Subject: Bare frame for a 6-inch FPV quadcopter

We make parts for first-person-view pilots and sell through specialist dealers. We need a bare quadcopter frame, 3,000 a year; the pilot adds motors, electronics, camera and battery. We can pay €30 a kit.

Our carrying case fixes the layout: motors on a square of 283 mm diagonal, in a recess 270 x 270 mm and 42 mm deep. The bare frame may weigh 160 g. Tips of 6-inch propellers must stay 10 mm clear of the body and of each other.

Each motor lifts 10 N and should not rise more than 1.5 mm on its mount at full thrust. Pilots also grab and lean on these things, so allow 100 N up or down at one motor. The 250 g battery presses with 15 N in a hard climb and pulls its 20 mm strap with 60 N in a sharp manoeuvre.

It must accept:
- motors up to 28 mm across, with M3 holes 16 and 19 mm apart;
- a controller stack on M3, 30.5 x 30.5 mm, up to 18 mm high with its mounts, which must not short against the frame;
- a camera 28 mm wide over its M2 side mounts, body 26 x 26 x 14 mm, tilting from 0 to 45 degrees up;
- a video transmitter with holes 20 mm apart, and an SMA antenna socket (1/4-36 thread).

Crashes are normal. A pilot must be able to change a broken arm at the field with one key, leaving the electronics in place. Dealers want as few kinds of spare as possible. The frame flies outdoors and lands in wet grass.

The designer's answer:

## What the loads and the case demand

A 283 mm diagonal puts each motor 141.5 mm from the centre and 200 mm from its neighbours. Propellers of 152.4 mm then clear each other by 200.1 − 152.4 = 47.7 mm. The body must be narrow to stay out of their circles.

The hard case for an arm is a hand, not flight: 100 N against 10 N of thrust. Thrust settles stiffness and the hand settles strength. The camera and the 42 mm recess together settle the height.

## Four arms that can be replaced one at a time

| Option | Result at the brief's limits | Verdict |
|---|---|---|
| One-piece carbon cross, 4 mm | One broken arm scraps the whole cross, and the electronics come off to change it | Loses |
| Separate aluminium arms, 4 mm | 4 x 11.3 cm³ x 2.7 = 122 g, leaving 38 g for the rest | Loses |
| Separate moulded arms, glass-filled nylon, same section | At about 8 GPa the motor rises 0.67 x 55/8 = 4.6 mm; also needs a mould | Loses |
| Separate carbon arms between two plates | 0.67 mm rise; two screws free an arm | Chosen |

The sheet is 3K twill carbon-epoxy, 55 GPa and 500 MPa in bending, with its weave along the arm. The shank is 16.5 mm wide. The weakest section is at the outer screw, 42.4 mm from the centre, where a 3.2 mm hole leaves 13.3 mm.

- At 4 mm thick: 100 N x 99.1 mm / (13.3 x 4²/6) = 279 MPa.
- At 3 mm thick: 497 MPa, which leaves no margin, and the rise at thrust grows to 1.6 mm.
- At 5 mm thick: about 18 g more on the frame; the step to take if the hole's edge, which sees more than these averages, fails in test.

So the arms are 4 mm. Rise at thrust is 10 x 99.1³ / (3 x 55,000 x 88) = 0.67 mm, before any give at the root.

One arm shape serves all four corners. The left arms are the right ones turned over, so dealers stock one spare. Each pad has a guard point to one side. The points face forward on the front arms and sideways on the rear ones, which makes the footprint 240 x 245 mm.

## Getting the camera under a 42 mm lid

A body 26 high and 14 deep, turned about its middle, sweeps √(13² + 7²) = 14.8 mm from the pivot. That needs 29.6 mm between floor and roof. A 30 mm standoff is a stock length; 25 mm fails.

The long body plate could lie on the arms or under them. On the arms, the plates alone stack to 2 + 4 + 2 + 30 + 2 = 40 mm, and screw ends take the total past 43 mm. Under the arms, the standoffs start beside the arm roots, and the frame is 37.7 mm high from screw tips to screw heads. The long plate therefore goes underneath, and a smaller cross clamps the roots from above.

This costs room for the controller: 30 − 4 (arm) − 2 (clamp plate) − 1.5 (nut) − 1 (insulator) = 21.5 mm, still over the 18 mm asked.

The camera hangs between two upright plates 28 mm apart. Screwed brackets would add screws and holes. These plates have tabs in slots, and their shoulders are 30.08 mm apart against 30 mm standoffs, so closing the roof clamps them.

## Holding the roots

Two M3 screws hold each arm. The outer one enters from above and the inner one from below. Each pulls on a press nut on the far side of the stack, so tightening draws the nut in. The inner screws lie on the 30.5 mm square and run 3.5 mm into the nylon board spacers, so the arm screws also mount the controller. Mitred roots stand 0.1 mm apart and guide a new arm onto its holes.

When a hand leans on a motor, the arm pries on the plates' ears. As a rough sum, take all contact at the end of the bottom ear, 52 mm out, and the root held at the inner screw. The force there is 100 x 119.9/30.4 = 394 N, and the ear sees 394 x 9.6 / (12.3 x 2²/6) = about 460 MPa. That is close to the sheet's 500 MPa, and the nut's hole adds a peak, so it goes on the test list beside a 3 mm bottom plate: about 205 MPa for some 9 g more. The weight limit has no room for 5 mm arms as well.

## A deck for the battery

The strap passes through two slots and bears under the 30 mm of deck between them. Take the deck as a beam between the front and rear standoffs and ignore the rails outside the slots. Then 60 N at the middle of the slots gives 847 N mm / 6.3 mm³ = about 135 MPa, and no more than about 150 MPa wherever the strap is shifted. But the roof's weave runs along the arms, at 45 degrees to this bending, where the sheet is far weaker than 500 MPa. It must be turned to run fore and aft. The slots are 42.5 mm long, so a 20 mm strap can shift about 20 mm to balance the pack.

## Materials and processes

At 3,000 frames and €30, flat parts routed from stock sheet need no moulds. Routing asks for rounded inside corners, and for relieved slot ends where square tabs must seat.

| Piece | Count | Material | Process |
|---|---|---|---|
| Arm | 4 | carbon-epoxy sheet, 4 mm | drilled and routed |
| Bottom, clamp and top plate | 1 each | carbon-epoxy sheet, 2 mm | drilled and routed |
| Camera plate | 2 | carbon-epoxy sheet, 1.5 mm | drilled and routed |
| Insulator | 1 | clear polycarbonate, 1 mm | laser-cut |
| Standoff, 5 x 30 mm | 8 | aluminium 6061-T6, anodised | bought |
| Button screws M3x6, x10, x14 | 16, 4, 4 | plated steel, locking patch | bought |
| Press nut M3 | 8 | plated steel | bought |
| Board spacer M3, 6 mm | 4 | nylon | bought |

## Wires and electronics

The cage sides are open, so motor wires run straight out along the arms. The bottom plate has a 10 mm lead hole and transmitter holes 20 mm apart. The top plate has tie slots and a 6.5 mm antenna hole at the tail. Carbon conducts, so the insulator lies under the controller.

## Assembly and an arm change

1. Press four nuts into the bottom plate from below and four into the clamp plate from above.
2. Lay one arm on the bottom plate, add the clamp plate and start that arm's two screws.
3. Slide in the other arms, starting their screws. Tighten all eight crosswise once the last arm is in.
4. Fit the insulator and spacers, then the standoffs.
5. Stand the camera plates in their slots, lower the roof and fit its eight screws.

To change an arm, take out its two screws and slide it outwards. The outer screw lies clear of the roof's edge, so the key reaches it from above. The board spacer may need part of a turn to pick up the new arm's inner screw.

## Check against the brief

| Target | Verdict |
|---|---|
| 283 mm diagonal; 270 x 270 x 42 mm | Met: 240 x 245 x 37.7 mm |
| 160 g | Met: about 140 g, taking the carbon sheet at 1.55 g/cm³ |
| Propellers 10 mm clear | Met: 12 mm at the body's front corners, 47.7 mm between tips |
| Rise under 1.5 mm at 10 N | Arm alone 0.67 mm; give at the root to be tested |
| 100 N at a motor | Arm 279 MPa of 500 before the peak at its screw hole; arm and plate ears to be tested |
| Battery 15 N, strap 60 N | Not shown: at most about 150 MPa at 60 N, but the 500 counts only once the roof's weave is turned |
| Motor, controller, transmitter and antenna fits | Met: 32 mm motor pad with slots for 16 and 19 mm; holes 30.5 and 20 mm apart; 6.5 mm hole for a 6.35 mm thread; 21.5 mm for the stack with its spacers |
| No shorts | Met under the stack by the insulator; the pilot's wires need their own sleeves |
| Camera tilt 0 to 45 degrees | Turns with 0.2 mm to roof and floor, but play in the pivot holes can take 0.1 mm of it: to be tried with real cameras. Locking at level is open |
| Arm change with one key | Met for the frame's own screws, all 2 mm hexagon; the motor's screws are the pilot's and need the same socket |
| Few spares | Met: one arm for four corners |
| Wet grass | To be tested: carbon touching aluminium and plated steel can corrode them |
| 3,000 a year at €30 | Not costed, so quotes are needed before release; served by stock sheet, one arm shape and stock hardware |

Weak spots still open:
- The camera plates' clamping depends on 0.08 mm. With a long standoff and a short plate it can vanish, leaving only the tabs to hold them. The shoulders' height must be reset from measured parts.
- A second camera screw straight below the pivot can lock only from about 5 degrees up. At level, the pivot screws hold alone. The lower slot must start 5 degrees earlier.
- The standoff holes at the nose and tail leave 1.9 mm to the bottom plate's edge, and those at the tail only 1.4 mm to the roof's edge, so a knock there needs a test.
- The frame stands on four screw tips, which can mark a table. The buyer has yet to say whether the kit needs feet.

design.py (build123d, millimetres) builds the pieces and their assembly, and ends with product, the parts list, where each made piece names the folder of its shop programs. Its other words: bodies: what moves as one, the first standing still; joins: how the copies of a body hold; order: each copy with the way it comes from, and how far; carries: the load of its use; yearly: how many are made in a year; spec: the ratings, loads, sizes and flows of such a product; tools: tool points with their payload.

FILE: design.py
"""Bare carbon frame for a 6-inch quadcopter. x forward, y left, z up; origin under the middle of the X."""
from math import cos, pi, sin, sqrt

from build123d import *


# Frame
WHEELBASE = 283
FOOTPRINT = (240, 245)
ARM_ANGLE = 45
ARM_T = 4
PLATE_T = 2
STACK_SQUARE = 30.5  # flight controller standard: M3 on 30.5 x 30.5
ARM_SCREW_SQUARE = 60
POSTS = {"nose": (68, 13.5), "front": (31, 12.5), "rear": (-31.5, 15), "tail": (-61.5, 13.5)}  # left one of each pair

# Fasteners
M3 = 3
M3_PITCH = 0.5
M3_CLEAR = 3.2
HEAD_D, HEAD_H, HEAD_RIM, HEAD_TOP_D = 5.7, 1.65, 0.25, 2.6  # ISO 7380 M3
SOCKET_AF, SOCKET_DEPTH = 2, 1.1
POST_SCREW_L = 6
OUTER_SCREW_L = 10
INNER_SCREW_L = 14
NUT_D, NUT_H, NUT_SHANK_L = 5.56, 1.5, 1.5  # KF2-M3 broaching nut for laminates, one for each arm screw
NUT_HOLE_D = 4.2
NUT_SHANK_D = 4.28  # its knurl, 4.68 over the teeth, cuts its own grooves and is drawn plain
SPACER_AF, SPACER_H, SPACER_STUD = 5.5, 6, 6  # the stud takes the buyer's flight controller
SPACER_THREAD = 5  # the inner arm screw goes 3.5 in and holds only the boards here
LEAD_IN = 0.3

# Arm: x runs out from the middle of the frame; the pad's sizes count from the motor axis
REACH = WHEELBASE / 2
ARM_W = 16.5
ROOT_GAP = 0.1  # between the mitred roots of neighbours, which guide an arm onto its screw holes
ROOT_R = 2
PAD_R, PAD_SHIFT = 16, 1.5
LEAF_NECK, LEAF_CROWN, LEAF_POINT, LEAF_HEEL = -18, (4, 16.3), (21.4, 11.1), (14, -2)
LEAF_NECK_R, LEAF_POINT_R, LEAF_NOTCH_R, PAD_NECK_R = 25, 2.5, 8, 14
SHAFT_HOLE_D = 8
MOTOR_SCREWS = (16, 19)  # 22xx motor base: M3, opposite holes 16 and 19 apart
MOTOR_SLOT_R, MOTOR_SLOT_L = sum(MOTOR_SCREWS) / 4, 5.2

# Bottom plate
BODY_HALF_W = 17.2
CORNER_R, FORK_HALF_W = 3.5, 9.8
TAIL_X, NOSE_X = POSTS["tail"][0] - CORNER_R, POSTS["nose"][0] + CORNER_R
EAR_END, EAR_R = 52, 5  # under the arms
WAIST_R, ARMPIT_R = 21, 5.5
BOTTOM_TAIL = [(-62, 0, 0), (-62, 3, 2.5), (-67, 4, 0.5), (-64, 7, 4), (TAIL_X, 11, 5)]  # x, y, corner radius
BOTTOM_NOSE = [(NOSE_X, FORK_HALF_W, 3), (63, 8, 3), (63, 0, 0)]
BOTTOM_WINDOW_X, BOTTOM_WINDOW = 44.5, (17, 14)
BOTTOM_DIAMOND = [(-59, 0, 1), (-48.5, 5, 2), (-38, 0, 1)]
LEAD_HOLE_X, LEAD_HOLE_D = -24.5, 10
BAY_HOLE_D, BAY_HOLE_SPAN = 3, 20
REAR_BAY_X, REAR_BAY_PITCH, FRONT_BAY_X = -46, 6.5, 46

# Clamp plate
CLAMP_END, CLAMP_EAR_R = 50.5, 6.5
CLAMP_WAIST_R = 6
CLAMP_HOLE_D = 12

# Top plate
FORK_X = 45.5
TOP_EDGE = [  # left half from tail to fork: x, y, corner radius
    (-68, 0, 0), (-68.5, 4, 4), (-75, 6, 0.8), (-73, 9.5, 3), (-68.5, 10.5, 2.5), (-64.5, 16.5, 5),
    (-40, 16.5, 40), (-32.5, 18, 5), (-29.5, 20.5, 2), (17, 20.5, 5), (23, 18.3, 15), (32, BODY_HALF_W, 40),
    (NOSE_X, BODY_HALF_W, CORNER_R), (NOSE_X, FORK_HALF_W, CORNER_R), (FORK_X, FORK_HALF_W, 1.5), (FORK_X, 0, 0),
]
SLOT_W = 2
STRAP_SLOT_AT, STRAP_SLOT_L = (-6.5, 16), 42.5  # takes a 20 mm battery strap
TIE_SLOT_X, TIE_SLOT_PITCH, TIE_SLOT_L = -14.8, 7.8, 5.2
CROSS_SLOT_X, CROSS_SLOT_L = 36, 17
TOP_WINDOWS_X, TOP_WINDOW_PITCH, TOP_WINDOW = 7.7, 15, (10.5, 16.5)
WINDOW_R = 2
MOUNT_SQUARE, MOUNT_HOLE_D = 24, 2.5
TOP_KITE = [(-44.3, 0, 1), (-37, 5.5, 1.5), (-24, 0, 1)]
TOP_LEAF = [(-57.5, 1.7, 1), (-47.7, 1.7, 2), (-34.5, 11.5, 1), (-46.7, 9.7, 3)]
ANTENNA_D = 6.5  # SMA socket, 1/4-36 thread

# Standoff and insulator
POST_D, POST_L = 5, 30  # stock knurled aluminium standoff, M3 female at both ends, length within 0.05
POST_CHAMFER = 0.2
POST_THREAD = 6
KNURL_TEETH, KNURL_ROWS, KNURL_PITCH = 12, 25, 1.15  # diamonds to a row; staggered rows, and their pitch
KNURL_DEPTH, KNURL_GAP, KNURL_FLANK = 0.1, 0.1, 65
INSULATOR_T, INSULATOR_W = 1, 35
INSULATOR_LOBE_R, INSULATOR_BLEND_R = 3.4, 1

# Camera plates: x as in the frame, y up from the bottom plate
CAMERA_T = 1.5
CAMERA_BAY = 28  # full-size FPV camera, 28 over its M2 side mounts; 19 and 22 cameras fit in their own 28 bracket
CAMERA_REAR, CAMERA_FRONT = 36.5, 64.5
CAMERA_BACK, CAMERA_HEEL = [(37, 14, 20), (42, 6, 10), (48.5, 3, 3)], 49.5  # x, y, corner radius; where the foot begins
TAB_L, SLOT_RELIEF_W = 7, 1
TAB_END_PLAY, TAB_SIDE_PLAY = 0.15, 0.2  # along the slot, between routed faces; across it, on the sheet's thickness
TAB_SLOT_L, TAB_SLOT_W = TAB_L + TAB_END_PLAY, CAMERA_T + TAB_SIDE_PLAY
TAB_RELIEF_R = 1  # room for the cutter at the tabs' roots
TOP_TABS_X = (42, 59)
BOTTOM_TAB_X = 57
CAGE_NIP = 0.04  # each shoulder stands so far past the standoffs' ends: top and bottom plate spring over it and clamp it
TAB_H = PLATE_T - CAGE_NIP  # flush with the plates' outer faces
PIVOT = (50.3, POST_L / 2)  # half way up the cage: a camera body of 26 x 26 x 14 tilts from 0 to 45 degrees clear of roof and floor
PIVOT_D = 2.2
TILT_SLOT_W = 2.5
TILT_SLOT_R, TILT_SLOTS, TILT_SLOT_ARC = 9, (148, 275), 83  # for the camera's M2 locking screws
INNER_SLOT_AT, INNER_SLOT_R, INNER_SLOT_ARC = (50.2, PIVOT[1] + 1.5), 5, (-50, 142)
SPARE_HOLE_AT, SPARE_HOLE_D = (47, PIVOT[1] + 4), 2
NOTCH_AT, NOTCH_W = (60.5, 24.7), 2.4

# Levels: the frame stands on the tips of its four outer arm screws
Z_BOTTOM = OUTER_SCREW_L - ARM_T - 2 * PLATE_T
Z_ARM = Z_BOTTOM + PLATE_T
Z_CLAMP = Z_ARM + ARM_T
Z_DECK = Z_CLAMP + PLATE_T
Z_INSULATOR = Z_DECK + NUT_H
Z_SPACER = Z_INSULATOR + INSULATOR_T
Z_TOP = Z_ARM + POST_L


def square(side, x=0):
    """The four corners of a square about a point on the centre line."""
    return [(x + i * side / 2, j * side / 2) for i in (1, -1) for j in (1, -1)]


def pairs(*points):
    """Each point and its mirror image across the centre line."""
    return [(x, side * y) for x, y in points for side in (1, -1)]


# Places
CAMERA_Y = (CAMERA_BAY + CAMERA_T) / 2
POST_XY = pairs(*POSTS.values())
TOP_TAB_XY = pairs(*[(x, CAMERA_Y) for x in TOP_TABS_X])
BOTTOM_TAB_XY = pairs((BOTTOM_TAB_X, CAMERA_Y))
STRAP_SLOT_XY = pairs(STRAP_SLOT_AT)
TIE_SLOT_XY = square(TIE_SLOT_PITCH, TIE_SLOT_X)
TOP_WINDOW_XY = [(TOP_WINDOWS_X + k * TOP_WINDOW_PITCH / 2, 0) for k in (1, -1)]


def both_sides(half):
    """A left half that starts and ends on the centre line, closed by its mirror image."""
    corners = half + [(x, -y, r) for x, y, r in reversed(half) if y]
    return [(x, y, r) for x, y, r in corners if y or r]


def corner(sketch, x, y):
    """The sketch's vertex nearest to a point."""
    return sketch.vertices().sort_by_distance((x, y, 0))[0]


def rounded(corners):
    """A polygon of (x, y, radius) corners."""
    with BuildSketch(mode=Mode.PRIVATE) as shape:
        with BuildLine():
            Polyline(*[(x, y) for x, y, _ in corners], close=True)
        make_face()
        for x, y, r in corners:
            if r:
                fillet(corner(shape, x, y), r)
    face = shape.face()
    return face if face.normal_at().Z > 0 else -face


def tab_slot():
    """Slot for a camera plate's tab, relieved at both ends so that the tab's square corners seat."""
    with BuildSketch(mode=Mode.PRIVATE) as slot:
        Rectangle(TAB_SLOT_L, TAB_SLOT_W)
        with GridLocations(TAB_SLOT_L - SLOT_RELIEF_W, 0, 2, 1):
            SlotCenterToCenter(TAB_SLOT_W, SLOT_RELIEF_W, rotation=90)
    return slot.sketch


def make_arm():
    """Mitred root with two screw holes, parallel shank, and a motor pad with its point to one side."""
    half = ARM_W / 2
    tip = ROOT_GAP / sqrt(2)
    neck, crown, point, heel = [(REACH + x, y) for x, y in ((LEAF_NECK, half), LEAF_CROWN, LEAF_POINT, LEAF_HEEL)]
    pad_x = REACH + PAD_SHIFT
    with BuildPart() as arm:
        with BuildSketch() as plan:
            add(rounded([(tip, 0, ROOT_R), (tip + half, -half, ROOT_R), (REACH, -half, 0), (REACH, half, 0), (tip + half, half, ROOT_R)]))
            with Locations((pad_x, 0)):
                Circle(PAD_R)
            with BuildLine():  # the leaf point that guards the motor
                Polyline(neck, heel, point)
                ThreePointArc(point, crown, neck)
            make_face()
            fillet(corner(plan, *neck), LEAF_NECK_R)
            fillet(corner(plan, *point), LEAF_POINT_R)
            fillet(corner(plan, pad_x + PAD_R, half / 2), LEAF_NOTCH_R)
            fillet(corner(plan, pad_x - PAD_R, -half), PAD_NECK_R)
        extrude(amount=ARM_T)
        with BuildSketch():
            with Locations((REACH, 0)):
                Circle(SHAFT_HOLE_D / 2)
                with PolarLocations(MOTOR_SLOT_R, 4, start_angle=45):
                    SlotOverall(MOTOR_SLOT_L, M3_CLEAR)
            with Locations((STACK_SQUARE / sqrt(2), 0), (ARM_SCREW_SQUARE / sqrt(2), 0)):
                Circle(M3_CLEAR / 2)
        extrude(amount=ARM_T, mode=Mode.SUBTRACT)
    return arm.part


def make_bottom_plate():
    """The long plate under the arms: it carries the standoffs, and its four ears hold the outer press nuts."""
    crotch = ARM_W / sqrt(2)  # where the edges of two neighbouring arms meet
    end, half = EAR_END / sqrt(2), crotch / 2
    ear = [(crotch + BODY_HALF_W, BODY_HALF_W, ARMPIT_R), (end + half, end - half, EAR_R), (end - half, end + half, EAR_R)]
    edge = [
        *BOTTOM_TAIL, (TAIL_X, BODY_HALF_W, CORNER_R),
        *[(-x, y, r) for x, y, r in ear], (0, crotch, WAIST_R), *reversed(ear),
        (NOSE_X, BODY_HALF_W, CORNER_R), *BOTTOM_NOSE,
    ]
    with BuildPart() as plate:
        extrude(rounded(both_sides(edge)), amount=PLATE_T)
        with BuildSketch():  # screw holes
            with Locations(*POST_XY, *square(STACK_SQUARE)):
                Circle(M3_CLEAR / 2)
            with Locations(*square(ARM_SCREW_SQUARE)):
                Circle(NUT_HOLE_D / 2)
            with Locations((REAR_BAY_X, 0)):
                with GridLocations(REAR_BAY_PITCH, BAY_HOLE_SPAN, 3, 2):
                    Circle(BAY_HOLE_D / 2)
            with Locations(*pairs((FRONT_BAY_X, BAY_HOLE_SPAN / 2))):
                Circle(BAY_HOLE_D / 2)
        extrude(amount=PLATE_T, mode=Mode.SUBTRACT)
        with BuildSketch():  # openings
            add(rounded(both_sides(BOTTOM_DIAMOND)))
            with Locations((LEAD_HOLE_X, 0)):
                Circle(LEAD_HOLE_D / 2)
            with Locations((BOTTOM_WINDOW_X, 0)):
                RectangleRounded(*BOTTOM_WINDOW, WINDOW_R)
            slot = tab_slot()
            with Locations(*BOTTOM_TAB_XY):
                add(slot)
        extrude(amount=PLATE_T, mode=Mode.SUBTRACT)
    return plate.part


def make_clamp_plate():
    """The cross that lies on the arm roots and holds the inner press nuts."""
    with BuildPart() as plate:
        with BuildSketch() as plan:
            for angle in (ARM_ANGLE, -ARM_ANGLE):
                RectangleRounded(2 * CLAMP_END, ARM_W, CLAMP_EAR_R, rotation=angle)
            fillet(plan.vertices().sort_by_distance((0, 0, 0))[:4], CLAMP_WAIST_R)
        extrude(amount=PLATE_T)
        with BuildSketch():
            Circle(CLAMP_HOLE_D / 2)
            with Locations(*square(ARM_SCREW_SQUARE)):
                Circle(M3_CLEAR / 2)
            with Locations(*square(STACK_SQUARE)):
                Circle(NUT_HOLE_D / 2)
        extrude(amount=PLATE_T, mode=Mode.SUBTRACT)
    return plate.part


def make_top_plate():
    """Roof of the cage and battery deck, forked over the camera."""
    with BuildPart() as plate:
        extrude(rounded(both_sides(TOP_EDGE)), amount=PLATE_T)
        with BuildSketch():  # screw holes and the antenna's hole
            with Locations(*POST_XY):
                Circle(M3_CLEAR / 2)
            with Locations(*square(MOUNT_SQUARE, TOP_WINDOWS_X)):
                Circle(MOUNT_HOLE_D / 2)
            with Locations((POSTS["tail"][0], 0)):
                Circle(ANTENNA_D / 2)
        extrude(amount=PLATE_T, mode=Mode.SUBTRACT)
        with BuildSketch():  # slots for the battery strap, cable ties and the camera plates' tabs
            with Locations(*STRAP_SLOT_XY):
                SlotOverall(STRAP_SLOT_L, SLOT_W)
            with Locations(*TIE_SLOT_XY):
                SlotOverall(TIE_SLOT_L, SLOT_W)
            with Locations((CROSS_SLOT_X, 0)):
                SlotOverall(CROSS_SLOT_L, SLOT_W, rotation=90)
            slot = tab_slot()
            with Locations(*TOP_TAB_XY):
                add(slot)
        extrude(amount=PLATE_T, mode=Mode.SUBTRACT)
        with BuildSketch():  # windows
            with Locations(*TOP_WINDOW_XY):
                RectangleRounded(*TOP_WINDOW, WINDOW_R)
            add(rounded(both_sides(TOP_KITE)))
            for side in (1, -1):
                add(rounded([(x, side * y, r) for x, y, r in TOP_LEAF]))
        extrude(amount=PLATE_T, mode=Mode.SUBTRACT)
    return plate.part


def make_camera_plate():
    """Upright cheek, located by its tabs and clamped by its shoulders between the bottom and top plates."""
    foot, head = -CAGE_NIP, POST_L + CAGE_NIP
    tabs = [(x, head, 1) for x in TOP_TABS_X] + [(BOTTOM_TAB_X, foot, -1)]
    with BuildPart() as plate:
        with BuildSketch() as side:
            add(rounded([(CAMERA_REAR, head, 0), *CAMERA_BACK, (CAMERA_HEEL, foot, 0), (CAMERA_FRONT, foot, 0), (CAMERA_FRONT, head, 0)]))
            with Locations((CAMERA_REAR, head), (CAMERA_FRONT, head)):  # the outer reliefs run out through the edges
                Rectangle(2 * TAB_RELIEF_R, 2 * TAB_RELIEF_R, mode=Mode.SUBTRACT)
            for x, shoulder, way in tabs:
                with Locations((x, shoulder)):
                    Rectangle(TAB_L, 2 * TAB_H)
                    with GridLocations(TAB_L + 2 * TAB_RELIEF_R, 0, 2, 1):
                        Circle(TAB_RELIEF_R, mode=Mode.SUBTRACT)
                chamfer([corner(side, x + k * TAB_L / 2, shoulder + way * TAB_H) for k in (1, -1)], LEAD_IN)
        extrude(amount=CAMERA_T)
        with BuildSketch():
            with Locations(PIVOT):
                Circle(PIVOT_D / 2)
            with Locations(SPARE_HOLE_AT):
                Circle(SPARE_HOLE_D / 2)
            for start in TILT_SLOTS:
                SlotArc(Edge.make_circle(TILT_SLOT_R, Plane((*PIVOT, 0)), start, start + TILT_SLOT_ARC), TILT_SLOT_W)
            start, arc = INNER_SLOT_ARC
            SlotArc(Edge.make_circle(INNER_SLOT_R, Plane((*INNER_SLOT_AT, 0)), start, start + arc), TILT_SLOT_W)
            SlotCenterPoint((CAMERA_FRONT, NOTCH_AT[1]), NOTCH_AT, NOTCH_W)
        extrude(amount=CAMERA_T, mode=Mode.SUBTRACT)
    return plate.part


def make_standoff():
    """Diamond-knurled outside, tapped M3 at both ends."""
    core = POST_D / 2 - KNURL_DEPTH
    seat, half_w = core * cos(pi / KNURL_TEETH), core * sin(pi / KNURL_TEETH)  # a diamond stands on a chord of the core
    with BuildPart() as diamond:
        with BuildSketch(Plane.YZ.offset(seat)):
            Polygon((half_w, 0), (0, KNURL_PITCH), (-half_w, 0), (0, -KNURL_PITCH), align=None)
            offset(amount=-KNURL_GAP / 2, kind=Kind.INTERSECTION)
        extrude(amount=POST_D / 2 - seat, taper=KNURL_FLANK)
    first = (POST_L - (KNURL_ROWS - 1) * KNURL_PITCH) / 2
    with BuildPart() as post:
        Cylinder(core, POST_L, align=(Align.CENTER, Align.CENTER, Align.MIN))
        with Locations(Plane.XY.offset(POST_L), -Plane.XY):
            CounterSinkHole(M3 / 2, M3 / 2 + POST_CHAMFER, POST_THREAD, 90)
        with Locations(*[Location((0, 0, first + row * KNURL_PITCH), row * 180 / KNURL_TEETH) for row in range(KNURL_ROWS)]):
            with PolarLocations(0, KNURL_TEETH):
                add(diamond.part)
    return post.part


def make_insulator():
    """Keeps the buyer's boards off the carbon, which conducts."""
    with BuildPart() as sheet:
        with BuildSketch() as plan:
            Rectangle(INSULATOR_W, INSULATOR_W)
            with Locations(*square(STACK_SQUARE)):
                Circle(INSULATOR_LOBE_R)
            fillet(plan.edges().filter_by(GeomType.LINE).vertices(), INSULATOR_BLEND_R)
            with Locations(*square(STACK_SQUARE)):
                Circle(M3_CLEAR / 2, mode=Mode.SUBTRACT)
        extrude(amount=INSULATOR_T)
    return sheet.part


def make_screw(length):
    """ISO 7380 M3 button head."""
    with BuildPart() as screw:
        with BuildSketch(Plane.XZ):
            with BuildLine():
                Polyline((HEAD_TOP_D / 2, HEAD_H), (0, HEAD_H), (0, -length), (M3 / 2 - LEAD_IN, -length),
                         (M3 / 2, LEAD_IN - length), (M3 / 2, 0), (HEAD_D / 2, 0), (HEAD_D / 2, HEAD_RIM))
                RadiusArc((HEAD_TOP_D / 2, HEAD_H), (HEAD_D / 2, HEAD_RIM), M3)
            make_face()
        revolve(axis=Axis.Z)
        with BuildSketch(Plane.XY.offset(HEAD_H)):
            RegularPolygon(SOCKET_AF / 2, 6, major_radius=False)
        extrude(amount=-SOCKET_DEPTH, mode=Mode.SUBTRACT)
    return screw.part


def make_press_nut():
    """Pressed in from the side away from the screw's head, so that the screw draws it tighter."""
    with BuildPart() as nut:
        Cylinder(NUT_D / 2, NUT_H, align=(Align.CENTER, Align.CENTER, Align.MIN))
        Cylinder(NUT_SHANK_D / 2, NUT_SHANK_L, align=(Align.CENTER, Align.CENTER, Align.MAX))
        Hole(M3 / 2)
    return nut.part


def make_board_spacer():
    """Nylon hexagon spacer, M3 female below and M3 male above."""
    with BuildPart() as spacer:
        with BuildSketch():
            RegularPolygon(SPACER_AF / 2, 6, major_radius=False)
        extrude(amount=SPACER_H)
        with BuildSketch(Plane.XY.offset(SPACER_H)):
            Circle(M3 / 2)
        extrude(amount=SPACER_STUD)
        chamfer(spacer.edges().sort_by(Axis.Z)[-1], LEAD_IN)
        with BuildSketch():
            Circle(M3 / 2)
        extrude(amount=SPACER_THREAD, mode=Mode.SUBTRACT)
    return spacer.part


if __name__ == "__main__":
    arm, camera_plate, standoff = make_arm(), make_camera_plate(), make_standoff()
    post_screw, outer_screw, inner_screw = make_screw(POST_SCREW_L), make_screw(OUTER_SCREW_L), make_screw(INNER_SCREW_L)
    press_nut, board_spacer = make_press_nut(), make_board_spacer()
    over = (180, 0, 0)  # the left arms are the right arms turned over
    assembly = Compound(children=[
        Location((0, 0, Z_BOTTOM)) * make_bottom_plate(),  # Bottom plate-1
        *[Location((0, 0, Z_ARM), (0, 0, -angle)) * arm for angle in (ARM_ANGLE, 180 - ARM_ANGLE)],  # Arm
        *[Location((0, 0, Z_CLAMP), over) * Rot(0, 0, -angle) * arm for angle in (ARM_ANGLE, 180 - ARM_ANGLE)],  # Arm
        Location((0, 0, Z_CLAMP)) * make_clamp_plate(),  # Clamp plate-1
        *[Location((x, y, Z_BOTTOM), over) * press_nut for x, y in square(ARM_SCREW_SQUARE)],  # Press nut
        *[Location((x, y, Z_DECK)) * press_nut for x, y in square(STACK_SQUARE)],  # Press nut
        *[Location((x, y, Z_DECK)) * outer_screw for x, y in square(ARM_SCREW_SQUARE)],  # Outer arm screw
        *[Location((x, y, Z_BOTTOM), over) * inner_screw for x, y in square(STACK_SQUARE)],  # Inner arm screw
        Location((0, 0, Z_INSULATOR)) * make_insulator(),  # Insulator-1
        *[Location((x, y, Z_SPACER)) * board_spacer for x, y in square(STACK_SQUARE)],  # Board spacer
        *[Location((x, y, Z_ARM)) * standoff for x, y in POST_XY],  # Standoff
        *[Location((x, y, Z_BOTTOM), over) * post_screw for x, y in POST_XY],  # Standoff screw
        *[Location((0, side * CAMERA_Y + CAMERA_T / 2, Z_ARM), (90, 0, 0)) * camera_plate for side in (1, -1)],  # Camera plate
        Location((0, 0, Z_TOP)) * make_top_plate(),  # Top plate-1
        *[Location((x, y, Z_TOP + PLATE_T)) * post_screw for x, y in POST_XY],  # Standoff screw
    ])


def copies(name, first, last):
    return [f"{name}-{n}" for n in range(first, last + 1)]


def m3_thread(male, start, end):
    return {"male": male, "d": M3, "pitch": M3_PITCH, "from": [0, 0, start], "to": [0, 0, end]}


def arm_slid_in(n):
    x, y = MOTOR_XY[n - 1]
    return {"put": [ARMS[n - 1]], "from": [x / REACH, y / REACH, 0], "travel": 60}


def arm_screws(n):
    return [{"put": [f"Outer arm screw-{n}"], "from": ABOVE, "travel": 20}, {"put": [f"Inner arm screw-{n}"], "from": BELOW, "travel": 20}]


def standoff_screwed_on(n):
    return [{"put": [f"Standoff-{n}"], "from": ABOVE, "travel": 35}, {"put": [f"Standoff screw-{n}"], "from": BELOW, "travel": 15}]


BATTERY_KG, BATTERY_N = 0.25, 15  # four-cell 2200 mAh pack, and its weight in a full-throttle climb
STRAP_N = 60  # the pack's pull at 25 g; the strap runs down through both slots and bears under the deck between them
THRUST_N = 10  # one motor with a 6-inch propeller
ARMS, MOTOR_XY = ("Arm-3", "Arm-1", "Arm-4", "Arm-2"), square(WHEELBASE / sqrt(2))  # in the order of their screws
ABOVE, BELOW = [0, 0, 1], [0, 0, -1]
# Arms and plates are cut from 3K twill carbon-epoxy sheet (55 GPa and 500 MPa in bending), with its weave along the arms.
CARBON = {"stock": "3K twill carbon-epoxy sheet", "material": "phenolic laminate", "finish": "#4a4648 plastic"}

# The frame is sold bare: motors, propellers, boards, camera, cables and battery are the buyer's.
product = {
    "name": "283 mm quadcopter frame",
    "yearly": 3000,
    "pieces": {
        "Arm": {"folder": "arm", **CARBON},
        "Bottom plate": {"folder": "bottom_plate", **CARBON},
        "Clamp plate": {"folder": "clamp_plate", **CARBON},
        "Top plate": {"folder": "top_plate", **CARBON},
        "Camera plate": {"folder": "camera_plate", **CARBON},
        "Standoff": {"bought": f"knurled aluminium standoff M3 x {POST_L}, {POST_D} across, female-female", "material": "aluminium 6061-T6",
                     "finish": "#d9905f anodised aluminium", "grams": 1.3,
                     "threads": [m3_thread(False, 0, POST_THREAD), m3_thread(False, POST_L, POST_L - POST_THREAD)]},
        "Insulator": {"folder": "insulator", "material": "PC", "finish": "clear"},
        # The screws are yellow-plated steel with a dry thread-locking patch
        "Standoff screw": {"bought": f"ISO7380 M3x{POST_SCREW_L}", "finish": "brass"},
        "Outer arm screw": {"bought": f"ISO7380 M3x{OUTER_SCREW_L}", "finish": "brass"},
        "Inner arm screw": {"bought": f"ISO7380 M3x{INNER_SCREW_L}", "finish": "brass"},
        "Press nut": {"bought": "knurled broaching nut KF2-M3", "material": "mild steel S235", "finish": "zinc steel", "grams": 0.3,
                      "threads": [m3_thread(False, NUT_H, -NUT_SHANK_L)]},  # plated carbon steel
        "Board spacer": {"bought": "nylon hexagon spacer M3 x 6 + 6, male-female", "material": "PA6", "finish": "black plastic", "grams": 0.2,
                         "threads": [m3_thread(False, 0, SPACER_THREAD), m3_thread(True, SPACER_H, SPACER_H + SPACER_STUD)]},
    },
    "bodies": {"frame": ["Bottom plate-1"]},
    "joins": [
        *[[nut, "Bottom plate-1", "press"] for nut in copies("Press nut", 1, 4)],
        *[[nut, "Clamp plate-1", "press"] for nut in copies("Press nut", 5, 8)],
    ],
    # The bottom plate stands in a vice by its nose. The clamp plate is held down on the first arm's root while that arm's screws are started.
    # The other arms slide in between the plates, which keep them level, until their roots meet.
    # Each arm's screws stay half a turn slack until the last arm is in; then all eight are tightened crosswise.
    "order": [
        {"put": ["Bottom plate-1"]},
        {"put": copies("Press nut", 1, 4), "from": BELOW, "travel": 10},
        {"group": "clamp", "steps": [{"put": ["Clamp plate-1"]}, {"put": copies("Press nut", 5, 8), "from": ABOVE, "travel": 10}]},
        {"put": [ARMS[0]], "from": ABOVE, "travel": 15},
        {"put": ["@clamp"], "from": ABOVE, "travel": 15},
        *arm_screws(1),
        *[step for n in (2, 3, 4) for step in (arm_slid_in(n), *arm_screws(n))],
        {"put": ["Insulator-1"], "from": ABOVE, "travel": 15},
        {"put": copies("Board spacer", 1, 4), "from": ABOVE, "travel": 15},
        *[step for n in range(1, len(POST_XY) + 1) for step in standoff_screwed_on(n)],
        {"put": copies("Camera plate", 1, 2), "from": ABOVE, "travel": 35},
        {"put": ["Top plate-1"], "from": ABOVE, "travel": 15},
        {"put": copies("Standoff screw", 9, 16), "from": ABOVE, "travel": 15},
    ],
    "tools": [{"on": "Top plate-1", "at": [STRAP_SLOT_AT[0], 0, Z_TOP + PLATE_T], "payload_kg": BATTERY_KG}],
    "carries": [{"on": ["Top plate-1"], "newtons": BATTERY_N}],
    "spec": {
        "size": [*FOOTPRINT, None],
        "grams": 130,
        "mates": [["Insulator-1", f"holes {STACK_SQUARE}"]],
        "loads": [
            *[{"on": name, "newtons": THRUST_N, "way": ABOVE, "at": [x, y, Z_CLAMP]} for name, (x, y) in zip(ARMS, MOTOR_XY)],
            {"on": "Top plate-1", "newtons": STRAP_N, "way": ABOVE, "at": [STRAP_SLOT_AT[0], 0, Z_TOP]},
        ],
    },
}
